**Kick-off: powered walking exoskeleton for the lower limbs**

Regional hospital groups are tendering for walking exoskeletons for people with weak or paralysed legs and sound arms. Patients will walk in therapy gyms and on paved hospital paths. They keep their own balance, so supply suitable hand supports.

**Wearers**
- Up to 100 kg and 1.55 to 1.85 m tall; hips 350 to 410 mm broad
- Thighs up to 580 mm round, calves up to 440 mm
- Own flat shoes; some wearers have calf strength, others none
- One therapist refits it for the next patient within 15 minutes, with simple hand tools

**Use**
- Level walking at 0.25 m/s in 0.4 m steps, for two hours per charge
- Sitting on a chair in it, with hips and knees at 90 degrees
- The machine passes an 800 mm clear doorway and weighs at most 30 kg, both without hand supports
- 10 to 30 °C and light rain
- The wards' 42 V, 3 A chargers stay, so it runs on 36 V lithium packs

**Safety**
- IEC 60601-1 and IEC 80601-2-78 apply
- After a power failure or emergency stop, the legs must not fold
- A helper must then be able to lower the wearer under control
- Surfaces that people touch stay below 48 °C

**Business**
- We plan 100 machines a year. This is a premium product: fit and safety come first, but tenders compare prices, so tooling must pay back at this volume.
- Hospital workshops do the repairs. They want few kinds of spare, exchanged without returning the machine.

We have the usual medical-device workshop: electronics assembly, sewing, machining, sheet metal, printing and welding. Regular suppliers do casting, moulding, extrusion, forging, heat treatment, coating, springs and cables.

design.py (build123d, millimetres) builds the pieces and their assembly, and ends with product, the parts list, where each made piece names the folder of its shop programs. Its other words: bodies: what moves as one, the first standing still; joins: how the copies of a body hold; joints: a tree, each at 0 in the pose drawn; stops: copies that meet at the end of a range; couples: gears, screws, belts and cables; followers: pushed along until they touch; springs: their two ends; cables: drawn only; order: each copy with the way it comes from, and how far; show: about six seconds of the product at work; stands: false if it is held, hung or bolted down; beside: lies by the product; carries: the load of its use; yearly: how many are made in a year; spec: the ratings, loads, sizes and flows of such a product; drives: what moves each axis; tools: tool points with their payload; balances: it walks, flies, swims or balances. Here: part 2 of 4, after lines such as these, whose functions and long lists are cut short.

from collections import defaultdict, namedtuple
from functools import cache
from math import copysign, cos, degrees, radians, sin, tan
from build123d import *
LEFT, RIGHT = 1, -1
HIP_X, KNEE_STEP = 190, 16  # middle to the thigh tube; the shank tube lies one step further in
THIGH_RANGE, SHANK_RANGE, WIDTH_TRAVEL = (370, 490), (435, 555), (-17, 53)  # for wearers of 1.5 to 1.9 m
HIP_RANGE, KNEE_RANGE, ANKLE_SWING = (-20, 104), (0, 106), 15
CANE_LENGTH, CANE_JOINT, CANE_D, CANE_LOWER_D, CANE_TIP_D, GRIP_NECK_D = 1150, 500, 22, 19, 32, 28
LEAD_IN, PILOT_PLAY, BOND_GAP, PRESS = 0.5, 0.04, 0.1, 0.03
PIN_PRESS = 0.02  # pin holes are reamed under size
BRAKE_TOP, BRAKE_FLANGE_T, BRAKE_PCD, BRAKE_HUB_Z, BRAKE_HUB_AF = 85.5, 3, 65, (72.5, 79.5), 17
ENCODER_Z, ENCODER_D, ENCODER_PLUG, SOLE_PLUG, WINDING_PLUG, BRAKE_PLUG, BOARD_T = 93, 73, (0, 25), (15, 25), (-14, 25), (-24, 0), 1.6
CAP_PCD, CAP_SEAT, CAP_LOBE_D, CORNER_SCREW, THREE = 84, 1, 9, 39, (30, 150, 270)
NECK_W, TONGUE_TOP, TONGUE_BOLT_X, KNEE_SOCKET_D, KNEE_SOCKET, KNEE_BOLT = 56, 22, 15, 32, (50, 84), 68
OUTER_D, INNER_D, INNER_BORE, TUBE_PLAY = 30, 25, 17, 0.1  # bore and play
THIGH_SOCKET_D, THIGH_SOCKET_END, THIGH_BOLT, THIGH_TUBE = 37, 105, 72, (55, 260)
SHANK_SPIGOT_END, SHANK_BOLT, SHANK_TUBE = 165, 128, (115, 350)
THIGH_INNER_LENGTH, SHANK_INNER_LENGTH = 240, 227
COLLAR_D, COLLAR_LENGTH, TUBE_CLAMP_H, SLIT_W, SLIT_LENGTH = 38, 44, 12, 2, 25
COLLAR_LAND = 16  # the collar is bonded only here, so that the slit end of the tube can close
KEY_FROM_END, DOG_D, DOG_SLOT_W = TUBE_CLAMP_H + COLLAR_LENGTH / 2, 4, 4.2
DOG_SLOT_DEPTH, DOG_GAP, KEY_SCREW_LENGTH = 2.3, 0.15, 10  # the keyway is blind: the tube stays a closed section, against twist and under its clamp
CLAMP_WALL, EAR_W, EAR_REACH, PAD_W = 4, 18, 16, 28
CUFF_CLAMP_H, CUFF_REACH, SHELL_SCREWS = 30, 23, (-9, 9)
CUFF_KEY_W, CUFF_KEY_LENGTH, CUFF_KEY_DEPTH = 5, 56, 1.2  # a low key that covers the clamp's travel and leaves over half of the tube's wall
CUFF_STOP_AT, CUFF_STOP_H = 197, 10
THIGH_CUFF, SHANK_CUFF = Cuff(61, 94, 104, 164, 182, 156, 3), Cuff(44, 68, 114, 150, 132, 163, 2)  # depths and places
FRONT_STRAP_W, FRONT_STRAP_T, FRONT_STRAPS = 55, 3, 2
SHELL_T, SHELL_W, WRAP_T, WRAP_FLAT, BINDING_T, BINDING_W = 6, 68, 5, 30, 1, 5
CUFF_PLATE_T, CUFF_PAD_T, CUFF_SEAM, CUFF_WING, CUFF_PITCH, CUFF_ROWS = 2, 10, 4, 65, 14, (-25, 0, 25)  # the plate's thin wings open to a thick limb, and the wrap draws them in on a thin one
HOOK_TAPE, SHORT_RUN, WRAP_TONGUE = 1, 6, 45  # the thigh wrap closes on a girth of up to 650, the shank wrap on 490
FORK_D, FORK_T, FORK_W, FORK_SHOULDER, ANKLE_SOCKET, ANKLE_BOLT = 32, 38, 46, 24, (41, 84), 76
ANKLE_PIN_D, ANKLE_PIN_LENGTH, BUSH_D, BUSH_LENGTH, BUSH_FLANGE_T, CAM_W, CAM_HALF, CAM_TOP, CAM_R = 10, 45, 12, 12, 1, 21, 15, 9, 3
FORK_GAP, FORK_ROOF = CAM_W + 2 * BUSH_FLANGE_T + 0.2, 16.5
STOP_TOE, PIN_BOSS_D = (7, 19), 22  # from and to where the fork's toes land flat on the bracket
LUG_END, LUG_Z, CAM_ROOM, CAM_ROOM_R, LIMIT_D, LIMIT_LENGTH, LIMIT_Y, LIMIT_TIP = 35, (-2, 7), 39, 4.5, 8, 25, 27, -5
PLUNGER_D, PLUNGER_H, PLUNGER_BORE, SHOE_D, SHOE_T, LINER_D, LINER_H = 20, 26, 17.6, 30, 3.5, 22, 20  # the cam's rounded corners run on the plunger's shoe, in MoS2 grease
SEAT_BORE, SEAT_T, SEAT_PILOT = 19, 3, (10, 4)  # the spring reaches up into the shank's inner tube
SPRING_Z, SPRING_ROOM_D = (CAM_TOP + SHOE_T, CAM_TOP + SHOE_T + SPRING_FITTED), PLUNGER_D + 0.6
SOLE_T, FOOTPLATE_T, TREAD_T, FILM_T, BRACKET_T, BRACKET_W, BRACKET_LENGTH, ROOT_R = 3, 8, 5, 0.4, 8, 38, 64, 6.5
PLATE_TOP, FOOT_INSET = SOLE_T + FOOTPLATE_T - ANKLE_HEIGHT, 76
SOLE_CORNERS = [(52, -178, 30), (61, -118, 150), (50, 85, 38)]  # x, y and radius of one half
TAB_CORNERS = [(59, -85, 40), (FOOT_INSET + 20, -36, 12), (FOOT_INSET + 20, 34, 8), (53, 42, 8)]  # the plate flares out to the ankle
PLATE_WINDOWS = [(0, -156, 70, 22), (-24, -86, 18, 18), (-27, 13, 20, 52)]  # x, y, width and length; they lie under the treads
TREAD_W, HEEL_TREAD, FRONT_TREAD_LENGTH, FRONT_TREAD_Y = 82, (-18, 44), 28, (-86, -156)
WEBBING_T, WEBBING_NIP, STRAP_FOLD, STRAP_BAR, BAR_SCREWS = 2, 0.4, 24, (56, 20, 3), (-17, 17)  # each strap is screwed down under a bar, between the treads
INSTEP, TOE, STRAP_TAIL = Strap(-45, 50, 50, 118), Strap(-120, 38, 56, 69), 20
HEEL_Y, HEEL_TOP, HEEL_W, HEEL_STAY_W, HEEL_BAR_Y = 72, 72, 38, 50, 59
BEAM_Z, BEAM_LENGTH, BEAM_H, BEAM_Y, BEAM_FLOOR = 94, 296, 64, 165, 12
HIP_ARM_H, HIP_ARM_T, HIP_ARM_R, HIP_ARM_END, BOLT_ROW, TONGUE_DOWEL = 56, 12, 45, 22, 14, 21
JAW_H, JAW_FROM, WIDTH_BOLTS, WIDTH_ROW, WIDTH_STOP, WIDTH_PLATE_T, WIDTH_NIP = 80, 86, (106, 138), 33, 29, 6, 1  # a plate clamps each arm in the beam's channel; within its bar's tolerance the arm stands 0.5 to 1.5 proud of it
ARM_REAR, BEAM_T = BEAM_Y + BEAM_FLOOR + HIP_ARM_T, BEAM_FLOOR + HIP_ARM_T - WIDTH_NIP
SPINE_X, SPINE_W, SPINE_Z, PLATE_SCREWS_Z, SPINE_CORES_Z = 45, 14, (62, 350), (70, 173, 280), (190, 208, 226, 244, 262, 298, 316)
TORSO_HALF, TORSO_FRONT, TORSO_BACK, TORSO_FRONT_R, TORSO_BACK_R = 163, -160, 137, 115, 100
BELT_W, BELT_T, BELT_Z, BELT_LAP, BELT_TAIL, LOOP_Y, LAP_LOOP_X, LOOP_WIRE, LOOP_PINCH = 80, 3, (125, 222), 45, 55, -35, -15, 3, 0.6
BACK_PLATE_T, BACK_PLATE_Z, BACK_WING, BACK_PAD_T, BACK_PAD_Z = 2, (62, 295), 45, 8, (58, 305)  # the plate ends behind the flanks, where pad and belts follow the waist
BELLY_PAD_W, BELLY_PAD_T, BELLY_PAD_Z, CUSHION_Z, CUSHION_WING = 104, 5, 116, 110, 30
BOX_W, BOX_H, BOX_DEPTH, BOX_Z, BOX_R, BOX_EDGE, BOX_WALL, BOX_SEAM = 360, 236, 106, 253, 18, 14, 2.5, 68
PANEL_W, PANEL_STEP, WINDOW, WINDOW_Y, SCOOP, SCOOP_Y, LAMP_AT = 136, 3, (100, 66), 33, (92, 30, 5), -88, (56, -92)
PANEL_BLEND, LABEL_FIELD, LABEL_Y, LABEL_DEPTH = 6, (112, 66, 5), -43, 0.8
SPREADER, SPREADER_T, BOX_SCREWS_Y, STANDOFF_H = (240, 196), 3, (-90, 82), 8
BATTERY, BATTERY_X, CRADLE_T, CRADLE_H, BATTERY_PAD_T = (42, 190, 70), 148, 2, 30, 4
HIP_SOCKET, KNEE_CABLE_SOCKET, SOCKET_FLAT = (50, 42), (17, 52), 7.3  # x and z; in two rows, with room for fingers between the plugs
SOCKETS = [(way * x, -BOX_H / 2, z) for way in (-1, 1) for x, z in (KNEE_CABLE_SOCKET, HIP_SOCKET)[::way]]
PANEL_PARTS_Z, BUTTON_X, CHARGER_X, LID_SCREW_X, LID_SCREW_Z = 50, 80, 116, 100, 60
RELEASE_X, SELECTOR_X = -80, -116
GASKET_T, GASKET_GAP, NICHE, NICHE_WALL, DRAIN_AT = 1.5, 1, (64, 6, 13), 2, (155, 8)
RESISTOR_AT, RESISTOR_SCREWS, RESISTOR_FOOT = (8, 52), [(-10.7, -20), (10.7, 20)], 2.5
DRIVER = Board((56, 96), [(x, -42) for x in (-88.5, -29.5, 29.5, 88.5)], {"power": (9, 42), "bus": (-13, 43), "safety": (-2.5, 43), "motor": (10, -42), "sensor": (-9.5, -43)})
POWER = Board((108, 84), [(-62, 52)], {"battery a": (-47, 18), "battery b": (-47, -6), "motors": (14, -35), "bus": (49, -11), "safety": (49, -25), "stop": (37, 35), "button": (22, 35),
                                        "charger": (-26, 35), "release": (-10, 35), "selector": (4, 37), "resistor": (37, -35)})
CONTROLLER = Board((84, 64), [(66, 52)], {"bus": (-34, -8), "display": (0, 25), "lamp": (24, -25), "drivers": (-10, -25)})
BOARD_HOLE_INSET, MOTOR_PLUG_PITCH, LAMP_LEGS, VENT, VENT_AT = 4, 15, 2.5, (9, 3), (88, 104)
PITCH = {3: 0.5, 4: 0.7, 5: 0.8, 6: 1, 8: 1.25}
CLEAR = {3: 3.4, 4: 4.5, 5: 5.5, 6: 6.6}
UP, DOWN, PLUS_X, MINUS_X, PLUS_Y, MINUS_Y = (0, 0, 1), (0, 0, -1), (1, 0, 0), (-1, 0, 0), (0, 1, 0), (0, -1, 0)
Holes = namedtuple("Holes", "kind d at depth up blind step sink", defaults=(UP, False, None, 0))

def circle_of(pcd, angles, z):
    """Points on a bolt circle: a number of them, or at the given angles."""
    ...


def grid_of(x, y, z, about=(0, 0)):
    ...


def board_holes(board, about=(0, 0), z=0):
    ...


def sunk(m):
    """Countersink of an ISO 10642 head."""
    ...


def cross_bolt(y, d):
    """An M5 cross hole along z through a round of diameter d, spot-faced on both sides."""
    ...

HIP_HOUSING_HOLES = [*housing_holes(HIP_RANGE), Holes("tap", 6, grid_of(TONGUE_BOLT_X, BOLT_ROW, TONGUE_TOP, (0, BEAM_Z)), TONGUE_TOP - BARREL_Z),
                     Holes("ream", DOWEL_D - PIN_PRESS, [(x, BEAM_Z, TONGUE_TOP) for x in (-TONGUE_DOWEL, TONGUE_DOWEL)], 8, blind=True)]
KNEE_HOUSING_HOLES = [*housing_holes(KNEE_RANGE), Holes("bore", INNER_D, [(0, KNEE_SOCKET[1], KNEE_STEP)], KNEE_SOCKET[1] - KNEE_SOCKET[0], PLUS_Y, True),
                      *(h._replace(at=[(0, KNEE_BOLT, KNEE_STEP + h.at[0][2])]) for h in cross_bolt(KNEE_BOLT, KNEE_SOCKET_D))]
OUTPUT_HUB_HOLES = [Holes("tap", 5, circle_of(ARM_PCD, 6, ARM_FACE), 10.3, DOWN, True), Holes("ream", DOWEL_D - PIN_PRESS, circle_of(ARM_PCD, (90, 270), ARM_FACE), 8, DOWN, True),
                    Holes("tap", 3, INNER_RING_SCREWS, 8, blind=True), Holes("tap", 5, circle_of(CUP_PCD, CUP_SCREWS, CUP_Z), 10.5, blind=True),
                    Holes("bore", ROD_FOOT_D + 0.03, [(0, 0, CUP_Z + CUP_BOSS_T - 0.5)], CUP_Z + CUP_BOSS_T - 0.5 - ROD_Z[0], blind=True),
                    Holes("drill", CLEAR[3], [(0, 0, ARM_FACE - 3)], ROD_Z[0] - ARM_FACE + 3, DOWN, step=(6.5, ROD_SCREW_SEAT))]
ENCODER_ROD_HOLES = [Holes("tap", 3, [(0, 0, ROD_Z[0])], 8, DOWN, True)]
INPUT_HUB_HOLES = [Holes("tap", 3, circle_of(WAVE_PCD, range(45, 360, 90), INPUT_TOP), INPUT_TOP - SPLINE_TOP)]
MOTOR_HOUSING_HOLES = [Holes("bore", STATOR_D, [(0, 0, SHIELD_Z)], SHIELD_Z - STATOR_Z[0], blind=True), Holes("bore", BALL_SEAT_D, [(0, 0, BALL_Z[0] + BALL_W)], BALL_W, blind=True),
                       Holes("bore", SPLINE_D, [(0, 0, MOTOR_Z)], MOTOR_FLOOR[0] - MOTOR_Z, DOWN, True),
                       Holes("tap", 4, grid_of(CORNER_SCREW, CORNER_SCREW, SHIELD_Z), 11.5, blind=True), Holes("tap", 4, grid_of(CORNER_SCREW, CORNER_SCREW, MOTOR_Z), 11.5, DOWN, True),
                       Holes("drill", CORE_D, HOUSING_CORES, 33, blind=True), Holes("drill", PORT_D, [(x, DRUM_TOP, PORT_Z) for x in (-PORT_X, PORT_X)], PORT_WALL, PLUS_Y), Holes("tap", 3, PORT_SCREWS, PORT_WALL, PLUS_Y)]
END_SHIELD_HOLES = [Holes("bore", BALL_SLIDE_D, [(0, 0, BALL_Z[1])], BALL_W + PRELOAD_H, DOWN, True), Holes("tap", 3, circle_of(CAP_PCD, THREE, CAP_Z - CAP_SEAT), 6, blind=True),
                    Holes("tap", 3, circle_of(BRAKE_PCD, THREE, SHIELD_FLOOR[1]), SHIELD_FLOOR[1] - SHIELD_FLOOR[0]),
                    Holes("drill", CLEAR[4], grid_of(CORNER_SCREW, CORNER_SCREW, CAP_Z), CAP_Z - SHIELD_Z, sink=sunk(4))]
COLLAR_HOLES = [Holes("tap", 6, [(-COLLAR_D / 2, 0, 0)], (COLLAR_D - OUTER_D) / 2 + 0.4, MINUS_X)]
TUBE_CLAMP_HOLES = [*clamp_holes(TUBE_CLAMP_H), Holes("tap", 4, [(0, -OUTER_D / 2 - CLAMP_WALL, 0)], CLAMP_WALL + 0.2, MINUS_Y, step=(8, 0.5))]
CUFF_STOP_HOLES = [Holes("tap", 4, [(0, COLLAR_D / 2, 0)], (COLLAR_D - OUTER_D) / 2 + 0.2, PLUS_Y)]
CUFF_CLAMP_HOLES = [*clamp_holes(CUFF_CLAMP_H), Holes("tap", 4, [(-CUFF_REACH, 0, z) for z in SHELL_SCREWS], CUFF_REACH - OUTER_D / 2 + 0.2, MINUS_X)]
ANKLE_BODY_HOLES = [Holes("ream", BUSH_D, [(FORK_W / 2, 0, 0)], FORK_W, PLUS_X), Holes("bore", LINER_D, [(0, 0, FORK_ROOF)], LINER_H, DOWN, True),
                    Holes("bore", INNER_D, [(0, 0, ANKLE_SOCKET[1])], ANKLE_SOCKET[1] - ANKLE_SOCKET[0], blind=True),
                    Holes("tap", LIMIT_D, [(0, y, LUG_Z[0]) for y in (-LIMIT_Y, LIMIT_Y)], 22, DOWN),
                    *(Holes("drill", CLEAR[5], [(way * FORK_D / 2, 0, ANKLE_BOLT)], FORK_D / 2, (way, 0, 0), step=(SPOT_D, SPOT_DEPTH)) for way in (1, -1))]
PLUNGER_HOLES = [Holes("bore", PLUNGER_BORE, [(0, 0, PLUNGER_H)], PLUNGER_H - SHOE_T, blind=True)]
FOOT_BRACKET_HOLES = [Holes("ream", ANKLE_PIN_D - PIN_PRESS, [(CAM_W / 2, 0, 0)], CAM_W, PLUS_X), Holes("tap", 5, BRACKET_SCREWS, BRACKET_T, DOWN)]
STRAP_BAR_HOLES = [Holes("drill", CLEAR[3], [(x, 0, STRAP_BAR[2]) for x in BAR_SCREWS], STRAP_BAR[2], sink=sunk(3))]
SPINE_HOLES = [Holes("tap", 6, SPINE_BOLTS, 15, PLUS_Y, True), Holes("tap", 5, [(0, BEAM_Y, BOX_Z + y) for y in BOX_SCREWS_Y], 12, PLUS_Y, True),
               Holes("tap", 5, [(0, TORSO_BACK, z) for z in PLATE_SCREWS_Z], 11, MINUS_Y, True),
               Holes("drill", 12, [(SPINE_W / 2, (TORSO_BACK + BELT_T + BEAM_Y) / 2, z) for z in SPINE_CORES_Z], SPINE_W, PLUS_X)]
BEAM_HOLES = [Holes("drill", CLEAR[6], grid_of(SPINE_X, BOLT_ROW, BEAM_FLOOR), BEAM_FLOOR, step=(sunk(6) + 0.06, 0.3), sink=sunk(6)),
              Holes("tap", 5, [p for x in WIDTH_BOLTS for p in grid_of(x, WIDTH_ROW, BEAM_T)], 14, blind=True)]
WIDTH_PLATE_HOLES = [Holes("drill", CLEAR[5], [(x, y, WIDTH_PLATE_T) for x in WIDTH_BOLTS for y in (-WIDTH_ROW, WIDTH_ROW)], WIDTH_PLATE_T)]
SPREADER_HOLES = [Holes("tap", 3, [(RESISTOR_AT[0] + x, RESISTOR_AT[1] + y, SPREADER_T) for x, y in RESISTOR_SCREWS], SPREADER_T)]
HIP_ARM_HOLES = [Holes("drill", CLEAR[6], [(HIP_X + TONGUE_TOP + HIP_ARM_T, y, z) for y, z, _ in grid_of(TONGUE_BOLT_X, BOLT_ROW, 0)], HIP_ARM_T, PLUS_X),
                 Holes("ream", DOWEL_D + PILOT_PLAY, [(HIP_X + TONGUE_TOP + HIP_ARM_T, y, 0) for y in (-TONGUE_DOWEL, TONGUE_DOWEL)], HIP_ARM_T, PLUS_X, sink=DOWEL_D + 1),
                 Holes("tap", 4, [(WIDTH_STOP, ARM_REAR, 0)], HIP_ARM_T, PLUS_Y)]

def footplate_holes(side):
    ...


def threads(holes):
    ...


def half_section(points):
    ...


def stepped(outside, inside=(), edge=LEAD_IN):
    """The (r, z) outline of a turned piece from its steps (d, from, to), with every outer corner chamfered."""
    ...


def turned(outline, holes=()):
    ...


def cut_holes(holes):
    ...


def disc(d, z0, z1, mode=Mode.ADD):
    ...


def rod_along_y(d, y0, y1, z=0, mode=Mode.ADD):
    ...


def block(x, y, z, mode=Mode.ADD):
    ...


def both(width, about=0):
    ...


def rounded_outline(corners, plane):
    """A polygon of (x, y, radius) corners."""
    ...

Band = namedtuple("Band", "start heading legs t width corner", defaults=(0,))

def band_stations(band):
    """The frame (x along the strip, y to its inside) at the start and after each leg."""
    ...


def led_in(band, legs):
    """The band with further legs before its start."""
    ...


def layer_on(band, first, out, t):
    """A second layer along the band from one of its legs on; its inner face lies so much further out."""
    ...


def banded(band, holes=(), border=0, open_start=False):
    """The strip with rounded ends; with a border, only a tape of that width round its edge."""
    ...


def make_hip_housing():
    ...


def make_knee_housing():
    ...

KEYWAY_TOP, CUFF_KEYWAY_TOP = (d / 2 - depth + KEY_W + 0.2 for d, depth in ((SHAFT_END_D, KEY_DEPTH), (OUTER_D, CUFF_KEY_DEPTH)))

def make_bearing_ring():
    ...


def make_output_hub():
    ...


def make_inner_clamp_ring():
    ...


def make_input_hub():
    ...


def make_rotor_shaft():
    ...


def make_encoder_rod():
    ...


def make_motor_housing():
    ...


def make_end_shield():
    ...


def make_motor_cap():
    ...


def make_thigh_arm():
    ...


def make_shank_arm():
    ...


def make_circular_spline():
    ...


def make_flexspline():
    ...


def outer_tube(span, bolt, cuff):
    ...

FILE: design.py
def dog_travel(link_range, tube_span, foot):
    """Where the key screw stands above the inner tube's lower end, on the shortest and the longest link."""
    return [length - foot - tube_span[1] + KEY_FROM_END for length in link_range]


THIGH_DOG, SHANK_DOG = dog_travel(THIGH_RANGE, THIGH_TUBE, KNEE_SOCKET[0]), dog_travel(SHANK_RANGE, SHANK_TUBE, ANKLE_SOCKET[0])
THIGH_INNER_HOLES, SHANK_INNER_HOLES = ([h._replace(step=None) for h in cross_bolt(at, INNER_D)] for at in (KNEE_BOLT - KNEE_SOCKET[0], ANKLE_BOLT - ANKLE_SOCKET[0]))
SHANK_INNER_HOLES += [Holes("bore", SEAT_BORE, [(0, 0, 0)], SPRING_Z[1] + SEAT_T - ANKLE_SOCKET[0], MINUS_Y, True)]


def inner_tube(length, dog, holes):
    with BuildPart() as tube:
        rod_along_y(INNER_D - TUBE_PLAY, 0, length)
        rod_along_y(INNER_BORE, 0, length, mode=Mode.SUBTRACT)
        with BuildSketch(Plane.XY.offset(DOG_SLOT_DEPTH - INNER_D / 2)):  # the keyway lies on the neutral axis, toward the leg
            with Locations((0, sum(dog) / 2)):
                SlotOverall(dog[1] - dog[0] + DOG_D, DOG_SLOT_W, rotation=90)
        extrude(amount=-DOG_SLOT_DEPTH, mode=Mode.SUBTRACT)
        cut_holes(holes)
    return tube.part


def make_thigh_tube():
    return outer_tube(THIGH_TUBE, THIGH_BOLT, THIGH_CUFF)


def make_shank_tube():
    return outer_tube(SHANK_TUBE, SHANK_BOLT, SHANK_CUFF)


def make_thigh_inner_tube():
    return inner_tube(THIGH_INNER_LENGTH, THIGH_DOG, THIGH_INNER_HOLES)


def make_shank_inner_tube():
    return inner_tube(SHANK_INNER_LENGTH, SHANK_DOG, SHANK_INNER_HOLES)


COLLAR = stepped([(COLLAR_D, *both(COLLAR_LENGTH))],
                 [(OUTER_D + 2, -COLLAR_LENGTH / 2, -COLLAR_LAND / 2), (OUTER_D + BOND_GAP, *both(COLLAR_LAND)), (OUTER_D + 2, COLLAR_LAND / 2, COLLAR_LENGTH / 2)], 0.8)
CUFF_STOP = stepped([(COLLAR_D, *both(CUFF_STOP_H))], [(OUTER_D + BOND_GAP, *both(CUFF_STOP_H))])


def make_collar():
    return turned(COLLAR, COLLAR_HOLES)


def make_cuff_stop():
    return turned(CUFF_STOP, CUFF_STOP_HOLES)


def split_clamp(height, holes, reach=0):
    """A slit ring with two ears toward +y and, with a reach, a pad toward the leg."""
    r = OUTER_D / 2 + CLAMP_WALL
    with BuildPart() as clamp:
        with BuildSketch() as outline:
            Circle(r)
            RectangleRounded(EAR_W, OUTER_D / 2 + EAR_REACH + 1, 2, align=(Align.CENTER, Align.MIN))
            if reach:
                Rectangle(reach, PAD_W, align=(Align.MAX, Align.CENTER))
            fillet([v for v in outline.vertices() if abs(Vector(v).length - r) < 0.01 and abs(v.Y) > 1], 5.5)
        extrude(amount=height / 2, both=True)
        cut_holes(holes)
        block(both(SLIT_W), (0, OUTER_D + EAR_REACH), both(height), Mode.SUBTRACT)
    return clamp.part


def make_tube_clamp():
    return split_clamp(TUBE_CLAMP_H, TUBE_CLAMP_HOLES)


def make_cuff_clamp():
    with BuildPart() as clamp:
        add(split_clamp(CUFF_CLAMP_H, CUFF_CLAMP_HOLES, CUFF_REACH))
        block((0, CUFF_KEYWAY_TOP), both(CUFF_KEY_W), both(CUFF_CLAMP_H), Mode.SUBTRACT)
    return clamp.part


def make_knob():
    with BuildPart() as knob:
        revolve(half_section(stepped([(5, -20, 0), (9, 0, 16), (24, 16, 26)], edge=1.5)), Axis.Z)
        with BuildSketch(Plane.XY.offset(16)):
            with PolarLocations(14, 6):
                Circle(4)
        extrude(amount=10, mode=Mode.SUBTRACT)
    return knob.part


def make_cam_lever():
    with BuildPart() as lever:
        revolve(half_section(stepped([(5, -20, 0), (10, 0, 9)])), Axis.Z)
        with BuildSketch(Plane.YZ):
            with Locations((0, 14)):
                Circle(6.5)
            SlotArc(Edge.make_three_point_arc((0, 18), (-20, 19), (-38, 12)), 4)
        extrude(amount=5, both=True)
    return lever.part


def leg_turn(r, flat, t, width, depth=0):
    """Starts as a tongue on the inside of the leg, crosses the front, goes round past the tube, and laps over itself on hook tape. With a depth, it has a flat seat there."""
    lap, run = t + HOOK_TAPE, SHORT_RUN
    wide = r + (flat - run + lap) / 2
    seat, deeper = run + wide - r, depth - r - flat / 2
    behind = [flat + deeper, (r, 90), seat, (r, 90), seat + deeper] if depth else [flat, (r, 90), run, (wide, 90), run]
    start = (-CUFF_REACH - SHELL_T - WRAP_T - r - run, -r - WRAP_FLAT / 2)
    turn = Band(start, 0, [run, (r, 90), *behind, (wide, 90), run, (r + lap, 50), 14], t, width, 10)
    return led_in(turn, [2, (wide - lap, WRAP_TONGUE), run, (wide - lap, 90)])


def wrap_band(cuff):
    return leg_turn(cuff.radius, WRAP_FLAT, WRAP_T, cuff.width, cuff.depth)


def seat_of(cuff):
    """The middle and the length of the flat where the wrap is clamped to the shell."""
    length = wrap_band(cuff).legs[-7]
    return -CUFF_REACH - SHELL_T - WRAP_T - cuff.radius - length / 2, length


def seat_screws(cuff, y, settings=1):
    """Two columns of screws; each further column moves plate and wrap one pitch inward, for a thicker limb."""
    return [(seat_of(cuff)[0] + (0.5 - k) * CUFF_PITCH, y, z) for k in range(settings + 1) for z in CUFF_ROWS]


def binding_band(cuff):
    """From beside the tube to the wrap's outer end."""
    return layer_on(wrap_band(cuff), -9, WRAP_T, BINDING_T)


def shell_band(cuff):
    """An open L: it ends flat behind the limb, and sets no bound to its girth."""
    under = binding_band(cuff)
    side, bend, seat = under.legs[:3]
    return under._replace(legs=[side, bend, seat + (cuff.settings - 1) * CUFF_PITCH + 4], t=SHELL_T, width=SHELL_W, corner=8)


def lining_band(cuff, inset, t, rim):
    """A layer inside the wrap, with a wing on each side of the seat; its inner face lies so far in."""
    middle, seat = seat_of(cuff)
    return even_band((middle, cuff.depth - inset), 180, seat, [(cuff.radius - inset, CUFF_WING), 14 - rim], t, cuff.width - 2 * rim, 12 - rim)


def cuff_plate_band(cuff):
    return lining_band(cuff, CUFF_PLATE_T - WEBBING_NIP, CUFF_PLATE_T, CUFF_SEAM)


def cuff_pad_band(cuff):
    """Its rim is stuck to the wrap, and makes a pocket for the plate; it is only ever pressed on."""
    return lining_band(cuff, CUFF_PAD_T, CUFF_PAD_T, 0)


def shell_holes(cuff):
    """The clamp takes one pair of the countersunk holes on the left leg, and the other on the right."""
    clamp = [(-CUFF_REACH - SHELL_T, 0, way * (cuff.wrap_at - cuff.clamp_at) + z) for way in (-1, 1) for z in SHELL_SCREWS]
    return [Holes("drill", CLEAR[4], clamp, SHELL_T, MINUS_X, sink=sunk(4)), Holes("tap", 4, seat_screws(cuff, cuff.depth + WRAP_T + SHELL_T, cuff.settings), SHELL_T, PLUS_Y)]


def wrap_holes(cuff):
    return [Holes("drill", CLEAR[4], seat_screws(cuff, cuff.depth + WRAP_T), WRAP_T, PLUS_Y)]


def cuff_plate_holes(cuff):
    return [Holes("drill", CLEAR[4], seat_screws(cuff, cuff.depth + WEBBING_NIP), CUFF_PLATE_T, PLUS_Y)]


def cuff_pad_holes(cuff):
    """The screws' heads are pushed through these, and lie deep under the pad's face."""
    return [Holes("drill", 7.2, seat_screws(cuff, cuff.depth), CUFF_PAD_T, PLUS_Y)]


def make_cuff_plate(cuff):
    return banded(cuff_plate_band(cuff), cuff_plate_holes(cuff))


def make_cuff_pad(cuff):
    return banded(cuff_pad_band(cuff), cuff_pad_holes(cuff))


def make_wrap(cuff):
    return banded(wrap_band(cuff), wrap_holes(cuff), open_start=True)


def make_binding(cuff):
    return banded(binding_band(cuff), border=BINDING_W, open_start=True)


def make_shell(cuff):
    return banded(shell_band(cuff), shell_holes(cuff))


FRONT_STRAP = leg_turn(THIGH_CUFF.radius, SHORT_RUN, FRONT_STRAP_T, FRONT_STRAP_W)
FRONT_BINDING = layer_on(FRONT_STRAP, -5, FRONT_STRAP_T, BINDING_T)


def make_front_strap():
    return banded(FRONT_STRAP, open_start=True)


def make_front_binding():
    return banded(FRONT_BINDING, border=BINDING_W, open_start=True)


LEG_CABLE_D, GUIDE_H, GUIDE_EYE, GUIDE_MOUTH = 7, 10, (23, 3), 5.5


def make_cable_guide():
    with BuildPart() as guide:
        with BuildSketch():
            Circle(OUTER_D / 2 + 2.5)
            with Locations(GUIDE_EYE):
                Circle(LEG_CABLE_D / 2 + 4)
                Circle(LEG_CABLE_D / 2 + 1, mode=Mode.SUBTRACT)
                Rectangle(GUIDE_MOUTH, 2 * LEG_CABLE_D, align=(Align.CENTER, Align.MAX), mode=Mode.SUBTRACT)  # the finished cable snaps in here
            Circle(OUTER_D / 2 + 0.15, mode=Mode.SUBTRACT)
        extrude(amount=GUIDE_H / 2, both=True)
    return guide.part


P_CLIP_EYE = (0, 22, 5)
KNEE_CABLE_SAG, SOLE_LEAD_BOW = 40, 112  # slack for the widest hips and the longest thigh and shank
HIP_BOW = {LEFT: 28, RIGHT: 0}


def make_p_clip():
    with BuildPart() as clip:
        block(both(12), (-7, P_CLIP_EYE[1]), (0, 1.6))
        with Locations(P_CLIP_EYE):
            Cylinder(LEG_CABLE_D / 2 + 2, 12, rotation=(0, 90, 0))
            Cylinder(LEG_CABLE_D / 2 + 0.3, 12, rotation=(0, 90, 0), mode=Mode.SUBTRACT)
        disc(6.4, 0, 1.6, Mode.SUBTRACT)
    return clip.part


# ---- Ankle and foot
def plunger_outline(d=PLUNGER_D - PIN_PRESS):
    points = stepped([(SHOE_D, 0, SHOE_T), (d, SHOE_T, PLUNGER_H)], edge=0.3)
    root = points.index((d / 2, SHOE_T))
    return [*points[:root], (d / 2 + 0.3, SHOE_T), (d / 2, SHOE_T + 0.3), *points[root + 1:]]


def make_ankle_body():
    toe = [tuple(Vector(along, PLATE_TOP + BRACKET_T + PILOT_PLAY).rotate(Axis.Z, ANKLE_SWING))[:2] for along in (STOP_TOE[0], STOP_TOE[1] + 2)]
    half = [*toe, *[(LUG_END, z) for z in LUG_Z], (FORK_T / 2, FORK_SHOULDER)]
    with BuildPart() as body:
        with BuildSketch(Plane.YZ) as cheek:
            Polygon(*half, *[(-y, z) for y, z in half[::-1]], align=None)
            fillet([v for v in cheek.vertices() if abs(v.X) > LUG_END - 1], 4)
        extrude(amount=FORK_T / 2, both=True)
        Cylinder(PIN_BOSS_D / 2, FORK_W, rotation=(0, 90, 0))
        revolve(half_section(stepped([(FORK_D, 0, ANKLE_SOCKET[1])], edge=1)), Axis.Z)
        block(both(FORK_GAP), both(2 * LUG_END), (-FORK_D, LUG_Z[0]), Mode.SUBTRACT)
        with BuildSketch(Plane.XY.offset(LUG_Z[0])):
            RectangleRounded(FORK_GAP, CAM_ROOM, CAM_ROOM_R)
        extrude(amount=FORK_ROOF - LUG_Z[0], mode=Mode.SUBTRACT)
        disc(SPRING_ROOM_D, FORK_ROOF, SPRING_Z[1], Mode.SUBTRACT)
        cut_holes(ANKLE_BODY_HOLES)
    return body.part


def make_plunger(d=PLUNGER_D - PIN_PRESS):
    """A cup round the spring, on a shoe that is as long as the cam and lies between the fork's cheeks."""
    with BuildPart() as plunger:
        revolve(half_section(plunger_outline(d)), Axis.Z)
        block(both(CAM_W), both(SHOE_D + 2), (0, PLUNGER_H), Mode.INTERSECT)
        cut_holes(PLUNGER_HOLES)
    return plunger.part


SPRING_SEAT = stepped([(SEAT_PILOT[0], -SEAT_PILOT[1], 0), (SEAT_BORE - TUBE_PLAY, 0, SEAT_T)], edge=0.3)


def make_spring_seat():
    return turned(SPRING_SEAT)


def make_foot_bracket():
    with BuildPart() as bracket:
        root = PLATE_TOP + BRACKET_T
        with BuildSketch(Plane.YZ) as upright:
            with Locations((0, root)):
                Rectangle(2 * CAM_HALF, CAM_TOP - root, align=(Align.CENTER, Align.MIN))
                Rectangle(2 * (CAM_HALF + ROOT_R + 1), BRACKET_T, align=(Align.CENTER, Align.MAX))
            fillet(upright.vertices().group_by(Axis.Y)[-1], CAM_R)
            fillet([v for v in upright.vertices() if abs(v.Y - root) < 0.01 and abs(v.X) < CAM_HALF + 1], ROOT_R)
        extrude(amount=CAM_W / 2, both=True)
        with BuildSketch(Plane.XY.offset(PLATE_TOP)):
            RectangleRounded(BRACKET_W, BRACKET_LENGTH, 7)
        extrude(amount=BRACKET_T)
        cut_holes(FOOT_BRACKET_HOLES)
    return bracket.part


def sole_outline(plane, side=LEFT, tab=()):
    outer = [*SOLE_CORNERS[:2], *tab, SOLE_CORNERS[2]]
    corners = [(side * x, y, r) for x, y, r in outer] + [(-side * x, y, r) for x, y, r in SOLE_CORNERS[::-1]]
    return rounded_outline(corners[::side], plane)


def sole_frame(side):
    """The middle line of the shoe on top of the footplate."""
    return Pos(-side * FOOT_INSET, 0, PLATE_TOP)


def make_footplate(side):
    top = Plane(sole_frame(side))
    with BuildPart() as plate:
        extrude(sole_outline(top, side, TAB_CORNERS), -FOOTPLATE_T)
        with BuildSketch(top):
            for x, y, *size in PLATE_WINDOWS:
                with Locations((side * x, y)):
                    RectangleRounded(*size, 8)
        extrude(amount=-FOOTPLATE_T, mode=Mode.SUBTRACT)
        cut_holes(footplate_holes(side))
    return plate.part


def make_sole():
    with BuildPart() as sole:
        extrude(sole_outline(Plane.XY), SOLE_T)
    return sole.part


def make_tread(length=HEEL_TREAD[1] - HEEL_TREAD[0]):
    return slab(TREAD_W, length, TREAD_T, 9)


def make_strap_bar():
    with BuildPart() as bar:
        add(slab(*STRAP_BAR, 4))
        cut_holes(STRAP_BAR_HOLES)
    return bar.part


FILM_PADS, FILM_PLUG, LEAD_CLIP_X, LEAD_D, TIE_AT = (28, FRONT_TREAD_Y[0]), (42, 38, 2), 47, 2, 250


def make_sole_sensor():
    with BuildPart() as film:
        with BuildSketch():
            with Locations(*[(0, y) for y in FILM_PADS]):
                Circle(13)
            with Locations((0, sum(FILM_PADS) / 2)):
                Rectangle(8, FILM_PADS[0] - FILM_PADS[1])
            with Locations((0, FILM_PLUG[1])):
                Rectangle(2 * FILM_PLUG[0], 8)
        extrude(amount=FILM_T)
    return film.part


def make_lead_clip():
    with BuildPart() as clip:
        block(both(7), both(14), (0, 4.5))
        with Locations((0, 0, FILM_PLUG[2])):
            Cylinder(LEAD_D / 2 + 0.1, 7, rotation=(0, 90, 0), mode=Mode.SUBTRACT)
    return clip.part


def make_cable_tie():
    with BuildPart() as tie:
        with BuildSketch():
            for wall, mode in ((1, Mode.ADD), (0, Mode.SUBTRACT)):
                Circle(OUTER_D / 2 + wall, mode=mode)
                with Locations((0, OUTER_D / 2)):
                    SlotCenterToCenter(LEAD_D + 1, LEAD_D + 0.4 + 2 * wall, rotation=90, mode=mode)
        extrude(amount=1.8, both=True)
    return tie.part


def strap_band(strap):
    """Crosses the footplate under the shoe; its two ends open wide, and lap over the shoe on hook tape. x across the foot, y up."""
    lap, corner = WEBBING_T + HOOK_TAPE, SHORT_RUN
    r = strap.half - corner
    flank, top = strap.height - r - corner - WEBBING_T, 2 * corner - lap
    outer_end = Band((-r, WEBBING_T), 0, [2 * r, (corner, 90), flank, (r + lap, 90), top, (r + lap, 45), STRAP_TAIL], WEBBING_T, strap.width, 8)
    return led_in(outer_end, [SHORT_RUN, (r, 90), top, (r, 90), flank, (corner, 90)])


STRAP_HOLES = [Holes("drill", CLEAR[3], [(x, 0, 0) for x in BAR_SCREWS], WEBBING_T, MINUS_Y)]
HEEL_STAY_HOLES = [Holes("drill", CLEAR[3], [(HEEL_BAR_Y, 0, z) for z in BAR_SCREWS], WEBBING_T, MINUS_Y)]
HEEL_R, HEEL_START = 26, INSTEP.y - INSTEP.width / 2 + 2
HEEL_LEG = HEEL_Y + WEBBING_T - HEEL_R - HEEL_START
HEEL_STRAP = Band((INSTEP.half + WEBBING_T, HEEL_START), 90, [HEEL_LEG, (HEEL_R, 90), 2 * (INSTEP.half + WEBBING_T - HEEL_R), (HEEL_R, 90), HEEL_LEG], WEBBING_T, HEEL_W)
HEEL_STAY = Band((HEEL_Y - WEBBING_T - STRAP_FOLD, WEBBING_T), 0, [STRAP_FOLD, (WEBBING_T, 90), HEEL_TOP - 2 * WEBBING_T], WEBBING_T, HEEL_STAY_W)


def make_strap(strap):
    return banded(strap_band(strap), STRAP_HOLES, open_start=True)


def make_heel_strap():
    return banded(HEEL_STRAP)


def make_heel_stay():
    return banded(HEEL_STAY, HEEL_STAY_HOLES)


# ---- Pelvis
HIP_ARM = Band((HIP_X + TONGUE_TOP, -NECK_W / 2), 90, [BEAM_Y + BEAM_FLOOR + NECK_W / 2 - HIP_ARM_R, (HIP_ARM_R, 90), HIP_X + TONGUE_TOP - HIP_ARM_R - HIP_ARM_END], HIP_ARM_T, HIP_ARM_H, 8)
STOP_HEAD_D, GUIDE_TONGUE = 7, (2, 30)  # where the plate's tongue starts, and its height
BACK_FLAT, SIDE_FLAT, FRONT_FLAT = 2 * (TORSO_HALF - TORSO_BACK_R), TORSO_BACK - TORSO_FRONT - TORSO_BACK_R - TORSO_FRONT_R, 2 * (TORSO_HALF - TORSO_FRONT_R)
BELT = Band((-BELT_LAP, TORSO_FRONT), 0, [BELT_LAP + FRONT_FLAT / 2, (TORSO_FRONT_R, 90), SIDE_FLAT, (TORSO_BACK_R, 90), BACK_FLAT, (TORSO_BACK_R, 90),
                                          SIDE_FLAT + BELT_T + HOOK_TAPE, (TORSO_FRONT_R, 90), FRONT_FLAT, (TORSO_FRONT_R + BELT_T + HOOK_TAPE, BELT_TAIL), 14], BELT_T, BELT_W, 12)


def even_band(middle, heading, flat, wing, t, width, corner):
    """A band with the same wing on each side of a flat, from the middle of that flat."""
    end = band_stations(Band((0, 0), 0, [flat / 2, *wing], t, width))[-1].position
    start = Pos(*middle) * Rot(0, 0, heading) * Pos(-end.X, end.Y)
    return Band(tuple(start.position)[:2], heading - sum(leg[1] for leg in wing[::2]), [*wing[::-1], flat, *wing], t, width, corner)


BACK_PLATE = even_band((0, TORSO_BACK - BACK_PLATE_T), 180, BACK_FLAT, [(TORSO_BACK_R - BACK_PLATE_T, BACK_WING), 10], BACK_PLATE_T, BACK_PLATE_Z[1] - BACK_PLATE_Z[0], 9)
BACK_PLATE_HOLES = [Holes("drill", CLEAR[5], [(x, TORSO_BACK, z - sum(BACK_PLATE_Z) / 2) for x in (-SPINE_X, SPINE_X) for z in PLATE_SCREWS_Z], BACK_PLATE_T, PLUS_Y),
                    Holes("drill", 56, [(0, TORSO_BACK, z) for z in (-74, 0, 74)], BACK_PLATE_T, PLUS_Y)]  # they air the pad between the spines
BACK_PAD = even_band((0, TORSO_BACK - BACK_PLATE_T - BACK_PAD_T), 180, BACK_FLAT, [(TORSO_BACK_R - BACK_PLATE_T - BACK_PAD_T, 90), SIDE_FLAT + 15], BACK_PAD_T, BACK_PAD_Z[1] - BACK_PAD_Z[0], 45)
BELLY_Y = TORSO_FRONT - 2 * BELT_T - HOOK_TAPE
BELLY_PAD = even_band((0, BELLY_Y), 0, FRONT_FLAT, [(TORSO_FRONT_R + BELT_T, 8), 14], BELLY_PAD_T, BELLY_PAD_W, 12)
BELLY_BINDING = Band((0, BELLY_Y - BELLY_PAD_T), 0, [FRONT_FLAT / 2, (TORSO_FRONT_R + BELT_T + BELLY_PAD_T, 8), 14], BINDING_T, BELLY_PAD_W, 12)
BELT_BINDING = Band((-10, 0), 0, [10, (TORSO_FRONT_R + BELLY_PAD_T, 22), 12], BINDING_T, BELT_W, 10)  # the lower belt's piped ends, on each side of the belly pad
BELLY_CUSHION = even_band((0, TORSO_FRONT + BELLY_PAD_T), 0, FRONT_FLAT, [(TORSO_FRONT_R - BELLY_PAD_T, CUSHION_WING), 14], BELLY_PAD_T, BELLY_PAD_W, 12)
LOOP_HALF = BELT_W / 2 + 1


def jaw_outline(height, start=None):
    """A strip that widens into a jaw for the clamp screws at both ends of the beam or, from a start, at one."""
    end = BEAM_LENGTH / 2
    top = [(end, JAW_H / 2, 4), (JAW_FROM + 4, JAW_H / 2, 6), (JAW_FROM - 14, height / 2, 10)]
    top += [(-x, y, r) for x, y, r in top[::-1]] if start is None else [(start, height / 2, 4)]
    return rounded_outline(top + [(x, -y, r) for x, y, r in top[::-1]], Plane.XY)


def make_beam():
    with BuildPart() as beam:
        extrude(jaw_outline(BEAM_H), BEAM_T)
        with BuildSketch():
            RectangleRounded(60, 34, 9)
        extrude(amount=BEAM_T, mode=Mode.SUBTRACT)
        block(both(BEAM_LENGTH), both(HIP_ARM_H + 0.4), (BEAM_FLOOR, BEAM_T), Mode.SUBTRACT)
        cut_holes(BEAM_HOLES)
    return beam.part


def make_width_plate():
    """Its tongue lengthens the arm's guide; the head of the arm's stop screw runs in its slot."""
    with BuildPart() as plate:
        extrude(jaw_outline(GUIDE_TONGUE[1], GUIDE_TONGUE[0]), WIDTH_PLATE_T)
        with BuildSketch():
            with Locations((WIDTH_STOP + sum(WIDTH_TRAVEL) / 2, 0)):
                SlotOverall(WIDTH_TRAVEL[1] - WIDTH_TRAVEL[0] + STOP_HEAD_D, STOP_HEAD_D + 1)
        extrude(amount=WIDTH_PLATE_T, mode=Mode.SUBTRACT)
        cut_holes(WIDTH_PLATE_HOLES)
    return plate.part


def make_hip_arm():
    return banded(HIP_ARM, HIP_ARM_HOLES)

def make_spine():
    with BuildPart() as spine:
        with BuildSketch(Plane.YZ):
            with Locations(((TORSO_BACK + BEAM_Y) / 2, sum(SPINE_Z) / 2)):
                RectangleRounded(BEAM_Y - TORSO_BACK, SPINE_Z[1] - SPINE_Z[0], 3)
            with Locations(*[(TORSO_BACK - 5, z) for z in BELT_Z]):  # the belts run through these notches
                RectangleRounded(2 * BELT_T + 12, BELT_W + 5, 4.5, mode=Mode.SUBTRACT)
        extrude(amount=SPINE_W / 2, both=True)
        cut_holes(SPINE_HOLES)
    return spine.part


def make_back_plate():
    return banded(BACK_PLATE, BACK_PLATE_HOLES)


def make_back_pad():
    return banded(BACK_PAD)


def make_belt():
    return banded(BELT)


def make_belly_pad():
    return banded(BELLY_PAD)


def make_belly_binding():
    return banded(BELLY_BINDING, border=BINDING_W, open_start=True)


def make_belt_binding():
    return banded(BELT_BINDING, border=BINDING_W, open_start=True)


def make_belly_cushion():
    return banded(BELLY_CUSHION)


def make_belt_loop(cloth=BELT_T):
    gap = cloth - LOOP_PINCH
    with BuildPart() as loop:
        with BuildSketch(Plane.XZ):
            SlotCenterToCenter(2 * LOOP_HALF, gap + 2 * LOOP_WIRE, rotation=90)
            SlotCenterToCenter(2 * LOOP_HALF, gap, rotation=90, mode=Mode.SUBTRACT)
        extrude(amount=LOOP_WIRE, both=True)
        fillet(loop.edges().group_by(Axis.Y)[0] + loop.edges().group_by(Axis.Y)[-1], 1)
    return loop.part


# ---- Back box
def box_outline(z, inset=0):
    with BuildSketch(Plane.XY.offset(z)) as outline:
        RectangleRounded(BOX_W - 2 * inset, BOX_H - 2 * inset, BOX_R - inset)
    return outline.sketch


def wall_holes(d, xs, z, way, depth=BOX_WALL, inset=0):
    return Holes("drill", d, [(x, way * (BOX_H / 2 - inset), z) for x in xs], depth, (0, way, 0))


def make_box_base():
    with BuildPart() as base:
        extrude(box_outline(0), BOX_SEAM - GASKET_GAP)
        fillet(base.edges().group_by(Axis.Z)[0], 5)
        extrude(box_outline(BOX_WALL, BOX_WALL), BOX_SEAM, mode=Mode.SUBTRACT)
        fillet(base.edges().filter_by_position(Axis.Z, BOX_WALL - 0.01, BOX_WALL + 0.01), 2)
        with BuildSketch(Plane.XY.offset(BOX_WALL)):  # battery cradles
            with Locations((-BATTERY_X, 0), (BATTERY_X, 0)):
                RectangleRounded(BATTERY[0] + 0.6 + 2 * CRADLE_T, BATTERY[1] + 0.6 + 2 * CRADLE_T, 5)
                RectangleRounded(BATTERY[0] + 0.6, BATTERY[1] + 0.6, 2.5, mode=Mode.SUBTRACT)
        extrude(amount=CRADLE_H)
        with BuildSketch():  # windows bare the heat spreader to the air
            with Locations(*[(x, DRIVER.at[0][1]) for x in (-85, 0, 85)]):
                RectangleRounded(44, 64, 8)
        extrude(amount=BOX_WALL, mode=Mode.SUBTRACT)
        for x in (-VENT_AT[0], VENT_AT[0]):  # warm air and the buzzer's sound leave downward through the roofs of two niches, out of the rain
            for wall, mode in ((NICHE_WALL, Mode.ADD), (0, Mode.SUBTRACT)):
                block(both(NICHE[0] + 2 * wall, x), both(NICHE[1] + 2 * wall, VENT_AT[1]), (0, NICHE[2] + wall), mode)
            with BuildSketch(Plane.XZ.offset(-VENT_AT[1] - NICHE[1] / 2)):
                with Locations((x, (BOX_WALL + NICHE[2]) / 2)), GridLocations(7, 0, 9, 1):
                    SlotOverall(*VENT, rotation=90)
            extrude(amount=-NICHE_WALL, mode=Mode.SUBTRACT)
        with BuildSketch(Plane.XZ.offset(BOX_H / 2)):  # a flat keeps each socket from turning
            with Locations(*[(x, z) for x, _, z in SOCKETS]):
                Circle(16.3 / 2)
                with Locations((0, SOCKET_FLAT + 0.15)):
                    Rectangle(16, 2, align=(Align.CENTER, Align.MIN), mode=Mode.SUBTRACT)
        extrude(amount=-BOX_WALL, mode=Mode.SUBTRACT)
        cut_holes([Holes("drill", CLEAR[5], [(x, y, BOX_WALL) for x in (-SPINE_X, SPINE_X) for y in BOX_SCREWS_Y], BOX_WALL), wall_holes(3, (-DRAIN_AT[0], DRAIN_AT[0]), DRAIN_AT[1], -1),
                   wall_holes(12.3, (BUTTON_X, CHARGER_X, RELEASE_X, SELECTOR_X), PANEL_PARTS_Z, -1), wall_holes(16.3, [0], PANEL_PARTS_Z, 1),
                   *(wall_holes(CLEAR[4], (-LID_SCREW_X, LID_SCREW_X), LID_SCREW_Z, way) for way in (-1, 1))])
    return base.part


def lid_body(inset):
    """The lid's outside or, one wall in, its room: a sunk middle panel between two side panels with finger scoops."""
    top = BOX_DEPTH - inset
    with BuildPart() as body:
        extrude(box_outline(BOX_SEAM, inset), top - BOX_SEAM)
        fillet(body.edges().group_by(Axis.Z)[-1], BOX_EDGE - inset)
        with BuildSketch(Plane.XZ) as panel:
            foot, crest = PANEL_W / 2 + inset / 2, PANEL_W / 2 + inset / 2 + 1.5 * PANEL_STEP
            half = [(foot, top - PANEL_STEP), (crest, top), (crest + PANEL_BLEND, top), (crest + PANEL_BLEND, top + PANEL_STEP)]
            Polygon(*half, *[(-x, z) for x, z in half[::-1]], align=None)
            fillet([v for v in panel.vertices() if abs(v.X) < crest + 1], PANEL_BLEND)
        extrude(amount=BOX_H, both=True, mode=Mode.SUBTRACT)
        for way in (-1, 1):
            with BuildSketch(Plane.YZ.offset(way * (PANEL_W + SCOOP[0] + 4) / 2)):
                with Locations((SCOOP_Y, BOX_DEPTH - SCOOP[2] + SCOOP[1] / 2)):
                    Circle(SCOOP[1] / 2 + inset)
            extrude(amount=SCOOP[0] / 2 + inset, both=True, mode=Mode.SUBTRACT)
    return body.part


LID_INSIDE, DISPLAY_GLASS_T, DISPLAY_SCREWS = BOX_DEPTH - PANEL_STEP - BOX_WALL, 6, (61, 36)
BATTERY_TOP, DISPLAY_Z = BOX_WALL + BATTERY[2], LID_INSIDE - GASKET_GAP - DISPLAY_GLASS_T


def make_box_lid():
    lip = BOX_WALL + 0.3
    with BuildPart() as lid:
        add(lid_body(0))
        add(lid_body(BOX_WALL), mode=Mode.SUBTRACT)
        extrude(box_outline(BOX_SEAM, 1), 3)
        extrude(box_outline(BOX_SEAM, lip), -4)
        extrude(box_outline(BOX_SEAM - 4, lip + 2), 7, mode=Mode.SUBTRACT)
        for x, y, _ in grid_of(LID_SCREW_X, BOX_H / 2 - BOX_WALL - 4.05, 0):  # lugs for the inserts
            block(both(14, x), both(8, y), (LID_SCREW_Z - 6, BOX_SEAM + 3))
        for x, y, _ in grid_of(BATTERY_X, 50, 0):  # ribs that hold the batteries down
            block(both(BATTERY[0] - 8, x), both(4, y), (BATTERY_TOP + BATTERY_PAD_T - 1.2, BOX_DEPTH - 1))
        with BuildSketch(Plane.XY.offset(LID_INSIDE + 1)):
            with Locations(*grid_of(*DISPLAY_SCREWS, 0, (0, WINDOW_Y))):
                Circle(4.5)
        extrude(amount=DISPLAY_Z - LID_INSIDE - 1)
        with BuildSketch(Plane.XY.offset(LID_INSIDE)):
            with Locations((0, WINDOW_Y)):
                RectangleRounded(*WINDOW, 2)
            with Locations(LAMP_AT):
                Circle(2.6)
        extrude(amount=BOX_WALL, mode=Mode.SUBTRACT)
        with BuildSketch(Plane.XY.offset(BOX_DEPTH - PANEL_STEP)):  # the sunk field under the display
            with Locations((0, LABEL_Y)):
                RectangleRounded(*LABEL_FIELD)
        extrude(amount=-LABEL_DEPTH, mode=Mode.SUBTRACT)
        cut_holes([Holes("drill", 4, grid_of(*DISPLAY_SCREWS, DISPLAY_Z, (0, WINDOW_Y)), 6, DOWN),
                   *(wall_holes(5, (-LID_SCREW_X, LID_SCREW_X), LID_SCREW_Z, way, 9, BOX_WALL) for way in (-1, 1))])
    return lid.part


STANDOFF_SPOTS = [p[:2] for board in (DRIVER, POWER, CONTROLLER) for middle in board.at for p in board_holes(board, middle)]
THERMAL_PAD = (36, 50, STANDOFF_H - SPREADER_T + 1)  # the board squeezes it by a sixth


def make_heat_spreader():
    with BuildPart() as plate:
        with BuildSketch():
            RectangleRounded(*SPREADER, 4)
            with Locations(*STANDOFF_SPOTS):
                Circle(2.1, mode=Mode.SUBTRACT)
            for board in (POWER, CONTROLLER):  # windows under the two boards that give it no heat
                with Locations(*board.at):
                    RectangleRounded(board.size[0] - 20, 44, 6, mode=Mode.SUBTRACT)
            with Locations(*[(x, y) for x in (-SPINE_X, SPINE_X) for y in BOX_SCREWS_Y]):
                Circle(CLEAR[5] / 2, mode=Mode.SUBTRACT)
        extrude(amount=SPREADER_T)
        cut_holes(SPREADER_HOLES)
    return plate.part


def make_lid_gasket():
    with BuildPart() as gasket:
        extrude(box_outline(0, 0.2), GASKET_T)
        extrude(box_outline(0, BOX_WALL), GASKET_T, mode=Mode.SUBTRACT)
    return gasket.part


def make_display_gasket():
    with BuildPart() as gasket:
        with BuildSketch():
            RectangleRounded(WINDOW[0] + 8, WINDOW[1] + 8, 2)
            RectangleRounded(*WINDOW, 2, mode=Mode.SUBTRACT)
        extrude(amount=GASKET_T)
    return gasket.part


def make_brake_resistor():
    with BuildPart() as resistor:
        block(both(29), both(50), (0, RESISTOR_FOOT))
        block(both(15), both(50), (0, 16))
        rod_along_y(2.5, -35, 35, 9)
        cut_holes([Holes("drill", CLEAR[3], [(*p, RESISTOR_FOOT) for p in RESISTOR_SCREWS], RESISTOR_FOOT)])
    return resistor.part


def make_drive_socket():
    with BuildPart() as socket:
        revolve(half_section(stepped([(16, -14, 0), (20, 0, 2), (16, 2, 10)], edge=0.3)), Axis.Z)
        block(both(16), (SOCKET_FLAT, 16), (-14, 0), Mode.SUBTRACT)
    return socket.part


def make_board(board):
    with BuildPart() as laminate:
        with BuildSketch():
            Rectangle(*board.size)
            with Locations(*board_holes(board)):
                Circle(1.6, mode=Mode.SUBTRACT)
        extrude(amount=BOARD_T)
    return laminate.part


def make_encoder_board():
    with BuildPart() as laminate:
        with BuildSketch():
            Circle(ENCODER_D / 2)
            with Locations(*circle_of(BRAKE_PCD, THREE, 0)):
                Circle(1.6, mode=Mode.SUBTRACT)
        extrude(amount=BOARD_T)
    return laminate.part


def slab(w, h, t, r):
    with BuildPart() as piece:
        with BuildSketch():
            RectangleRounded(w, h, r)
        extrude(amount=t)
    return piece.part


def make_battery_pad():
    return slab(BATTERY[0] - 4, 120, BATTERY_PAD_T, 3)


def make_display():
    with BuildPart() as display:
        with BuildSketch():
            RectangleRounded(130, 80, 3)
            with Locations(*grid_of(*DISPLAY_SCREWS, 0)):
                Circle(1.6, mode=Mode.SUBTRACT)
        extrude(amount=-BOARD_T)
        block(both(WINDOW[0] + 8), both(WINDOW[1] + 8), (0, DISPLAY_GLASS_T))
        block(both(14, 40), both(8), (-BOARD_T - 5, -BOARD_T))  # its socket
    return display.part


def make_lamp():
    with BuildPart() as lamp:
        revolve(half_section([(0, 0), (2.9, 0), (2.9, 1), (2.5, 1), (2.5, 6.1), (2.2, 7.3), (1.3, 8.3), (0, 8.6)]), Axis.Z)
        for x in both(LAMP_LEGS):
            block(both(0.5, x), both(0.5), (-4, 0))
    return lamp.part


def make_stop_button():
    return turned([(0, -26), (6.5, -26), (6.5, -12), (8, -12), (8, 0), (10, 0), (10, 6), (7, 7), (7, 13), (12, 14), (12, 19), (10, 22), (6, 23.5), (0, 24)])


# ---- Canes, with the middle of the rounded tip at the origin
def make_cane():
    return turned(stepped([(CANE_LOWER_D, 8, CANE_JOINT - 30), (CANE_D + 5, CANE_JOINT - 30, CANE_JOINT), (CANE_D, CANE_JOINT, CANE_JOINT + 25), (CANE_D + 5, CANE_JOINT + 25, CANE_JOINT + 37),
                           (CANE_D, CANE_JOINT + 37, CANE_LENGTH - 40)], edge=1))


def make_cane_tip():
    with BuildPart() as tip:
        Sphere(CANE_TIP_D / 2, arc_size2=0, align=(Align.CENTER, Align.CENTER, Align.MAX))
        Cone(CANE_TIP_D / 2, CANE_LOWER_D / 2 + 2, 36, align=(Align.CENTER, Align.CENTER, Align.MIN))
        disc(CANE_LOWER_D, 8, 36, Mode.SUBTRACT)
    return tip.part


def make_cane_grip():
    with BuildPart() as grip:
        with Locations((30, 0, CANE_LENGTH)):
            Cylinder(16, 120, rotation=(0, 90, 0))
        fillet(grip.edges().filter_by(GeomType.CIRCLE), 10)
        disc(GRIP_NECK_D, CANE_LENGTH - 110, CANE_LENGTH)
        disc(CANE_D, CANE_LENGTH - 110, CANE_LENGTH - 40, Mode.SUBTRACT)
    return grip.part


def make_cane_switch():
    """Its rubber-lined clip snaps on the grip's neck, with its keys under the forefinger: step, stand or sit, and halt."""
    with BuildPart() as switch:
        with BuildSketch(Plane.XY.offset(CANE_LENGTH - 42)):
            Circle(GRIP_NECK_D / 2 + 2)
            with Locations((-20, 0)):
                RectangleRounded(14, 32, 4)
            Circle(GRIP_NECK_D / 2, mode=Mode.SUBTRACT)
            Rectangle(GRIP_NECK_D, GRIP_NECK_D - 1.4, align=(Align.MIN, Align.CENTER), mode=Mode.SUBTRACT)
        extrude(amount=22)
        with BuildSketch(Plane.YZ.offset(-27)):
            with Locations((0, CANE_LENGTH - 31)), GridLocations(8.5, 0, 3, 1):
                SlotOverall(14, 6.5, rotation=90)
        extrude(amount=-1.5)
    return switch.part


# ---- The parts list: each piece's shape, and what the shop is told of it
AL7075, AL6061, AL5052 = "aluminium 7075-T6", "aluminium 6061-T6", "aluminium 5052-H32"
BLACK, GREY, BLUE, CLOTH, TAPE = "#232428 anodised", "#4b4c53 anodised", "#3a7fb0 anodised", "#1c1d22 fabric", "#2b5f94 fabric"
SHAPES, PIECES = {}, {}


def made(name, shape, material, finish, holes=(), **words):
    SHAPES[name] = cache(shape)
    PIECES[name] = {"folder": name.lower().replace(" ", "_"), "material": material, "finish": finish, **({"threads": threads(holes)} if threads(holes) else {}), **words}


def bought(name, shape, sold_as, material=None, grams=None, finish=None, **words):
    SHAPES[name] = cache(shape)
    PIECES[name] = {"bought": sold_as, **({"material": material, "grams": grams, "finish": finish or material} if material else {}), **words}


def thread(male, d, z0, z1, pitch=None):
    return {"male": male, "d": d, "pitch": pitch or PITCH[d], "from": [0, 0, z0], "to": [0, 0, z1]}


made("Hip housing", make_hip_housing, AL7075, GREY, HIP_HOUSING_HOLES)
made("Knee housing", make_knee_housing, AL7075, GREY, KNEE_HOUSING_HOLES)
made("Bearing ring", make_bearing_ring, AL7075, BLACK)
made("Output hub", make_output_hub, AL7075, "aluminium", OUTPUT_HUB_HOLES)
made("Inner clamp ring", make_inner_clamp_ring, AL6061, "aluminium")
made("Input hub", make_input_hub, "steel C45", "blackened steel", INPUT_HUB_HOLES)
made("Rotor shaft", make_rotor_shaft, "steel C45", "steel")
made("Encoder rod", make_encoder_rod, "brass C360", "brass", ENCODER_ROD_HOLES)
made("Motor housing", make_motor_housing, AL6061, GREY, MOTOR_HOUSING_HOLES)
made("End shield", make_end_shield, AL6061, GREY, END_SHIELD_HOLES)
made("Motor cap", make_motor_cap, AL6061, GREY)
made("Encoder board", make_encoder_board, "FR4", "green plastic")
made("Thigh arm", make_thigh_arm, AL7075, BLACK)
made("Shank arm", make_shank_arm, AL7075, BLACK)
made("Thigh tube", make_thigh_tube, AL7075, BLACK)
made("Shank tube", make_shank_tube, AL7075, BLACK)
made("Thigh inner tube", make_thigh_inner_tube, AL7075, BLACK)
made("Shank inner tube", make_shank_inner_tube, AL7075, BLACK)
made("Collar", make_collar, AL6061, BLUE, COLLAR_HOLES)
made("Cuff stop", make_cuff_stop, AL6061, BLACK, CUFF_STOP_HOLES)
made("Tube clamp", make_tube_clamp, AL7075, BLACK, TUBE_CLAMP_HOLES)
made("Cuff clamp", make_cuff_clamp, AL7075, BLACK, CUFF_CLAMP_HOLES)
made("Front strap", make_front_strap, "fabric", CLOTH)
made("Front binding", make_front_binding, "fabric", TAPE)
CUFFS = {"Thigh": THIGH_CUFF, "Shank": SHANK_CUFF}
for limb, sizes in CUFFS.items():
    made(f"{limb} shell", lambda c=sizes: make_shell(c), AL7075, BLACK, shell_holes(sizes))
    made(f"{limb} plate", lambda c=sizes: make_cuff_plate(c), "PP", "black plastic")
    made(f"{limb} pad", lambda c=sizes: make_cuff_pad(c), "foam", "black foam")
    made(f"{limb} wrap", lambda c=sizes: make_wrap(c), "fabric", CLOTH)
    made(f"{limb} binding", lambda c=sizes: make_binding(c), "fabric", TAPE)
made("Cable guide", make_cable_guide, "PA12", "black plastic")
made("Ankle body", make_ankle_body, AL7075, BLACK, ANKLE_BODY_HOLES)
made("Spring seat", make_spring_seat, "steel C45", "blackened steel")
made("Plunger", make_plunger, "case-hardening steel 16MnCr5", "blackened steel")
made("Foot bracket", make_foot_bracket, "steel C45", "blackened steel", FOOT_BRACKET_HOLES)
made("Left footplate", lambda: make_footplate(LEFT), AL7075, BLACK, footplate_holes(LEFT))
made("Right footplate", lambda: make_footplate(RIGHT), AL7075, BLACK, footplate_holes(RIGHT))
made("Sole", make_sole, "rubber NR", "black rubber")
made("Tread", make_tread, "rubber NR", "black rubber")
made("Front tread", lambda: make_tread(FRONT_TREAD_LENGTH), "rubber NR", "black rubber")
made("Strap bar", make_strap_bar, AL6061, BLACK)
made("Instep strap", lambda: make_strap(INSTEP), "fabric", CLOTH)
made("Toe strap", lambda: make_strap(TOE), "fabric", CLOTH)
made("Heel strap", make_heel_strap, "fabric", CLOTH)
made("Heel stay", make_heel_stay, "fabric", CLOTH)
made("Beam", make_beam, AL6061, BLACK, BEAM_HOLES)
made("Hip arm", make_hip_arm, AL6061, BLACK, HIP_ARM_HOLES)  # bent in temper T4, then aged
made("Width plate", make_width_plate, AL7075, BLACK)
made("Spine", make_spine, AL7075, BLACK, SPINE_HOLES)
made("Back plate", make_back_plate, AL5052, BLACK)
made("Back pad", make_back_pad, "fabric", CLOTH)
made("Belt", make_belt, "fabric", CLOTH)
made("Belly pad", make_belly_pad, "fabric", CLOTH)
made("Belly cushion", make_belly_cushion, "fabric", CLOTH)
made("Belly binding", make_belly_binding, "fabric", TAPE)
made("Belt binding", make_belt_binding, "fabric", TAPE)
made("Box base", make_box_base, "PA12", "#232428 paint")
made("Box lid", make_box_lid, "PA12", "#35363b paint")
made("Heat spreader", make_heat_spreader, AL5052, "aluminium", SPREADER_HOLES)
made("Display gasket", make_display_gasket, "foam", "black foam")
made("Battery pad", make_battery_pad, "foam", "black foam")
made("Driver board", lambda: make_board(DRIVER), "FR4", "green plastic")
made("Power board", lambda: make_board(POWER), "FR4", "green plastic")
made("Controller board", lambda: make_board(CONTROLLER), "FR4", "green plastic")

GEAR, ROLLER = "strain wave reducer component set CSD-25-160-2A", "crossed roller bearing RA6008 60 x 76 x 8"
MOTOR, BRAKE = "frameless brushless motor 90 x 18, 36 V 210 W, 0.56 Nm at 6.2 A and 3120 rpm, 0.09 Nm/A, 0.35 ohm, 16 poles, with a 10k thermistor in the winding", "spring-applied brake 1 Nm 36 V 6 W with floating disc, hub and plug"
CANE = "telescopic aluminium walking cane with grip and rubber tip"
bought("Circular spline", make_circular_spline, GEAR, "steel", 115)
bought("Flexspline", make_flexspline, GEAR, "steel", 45)
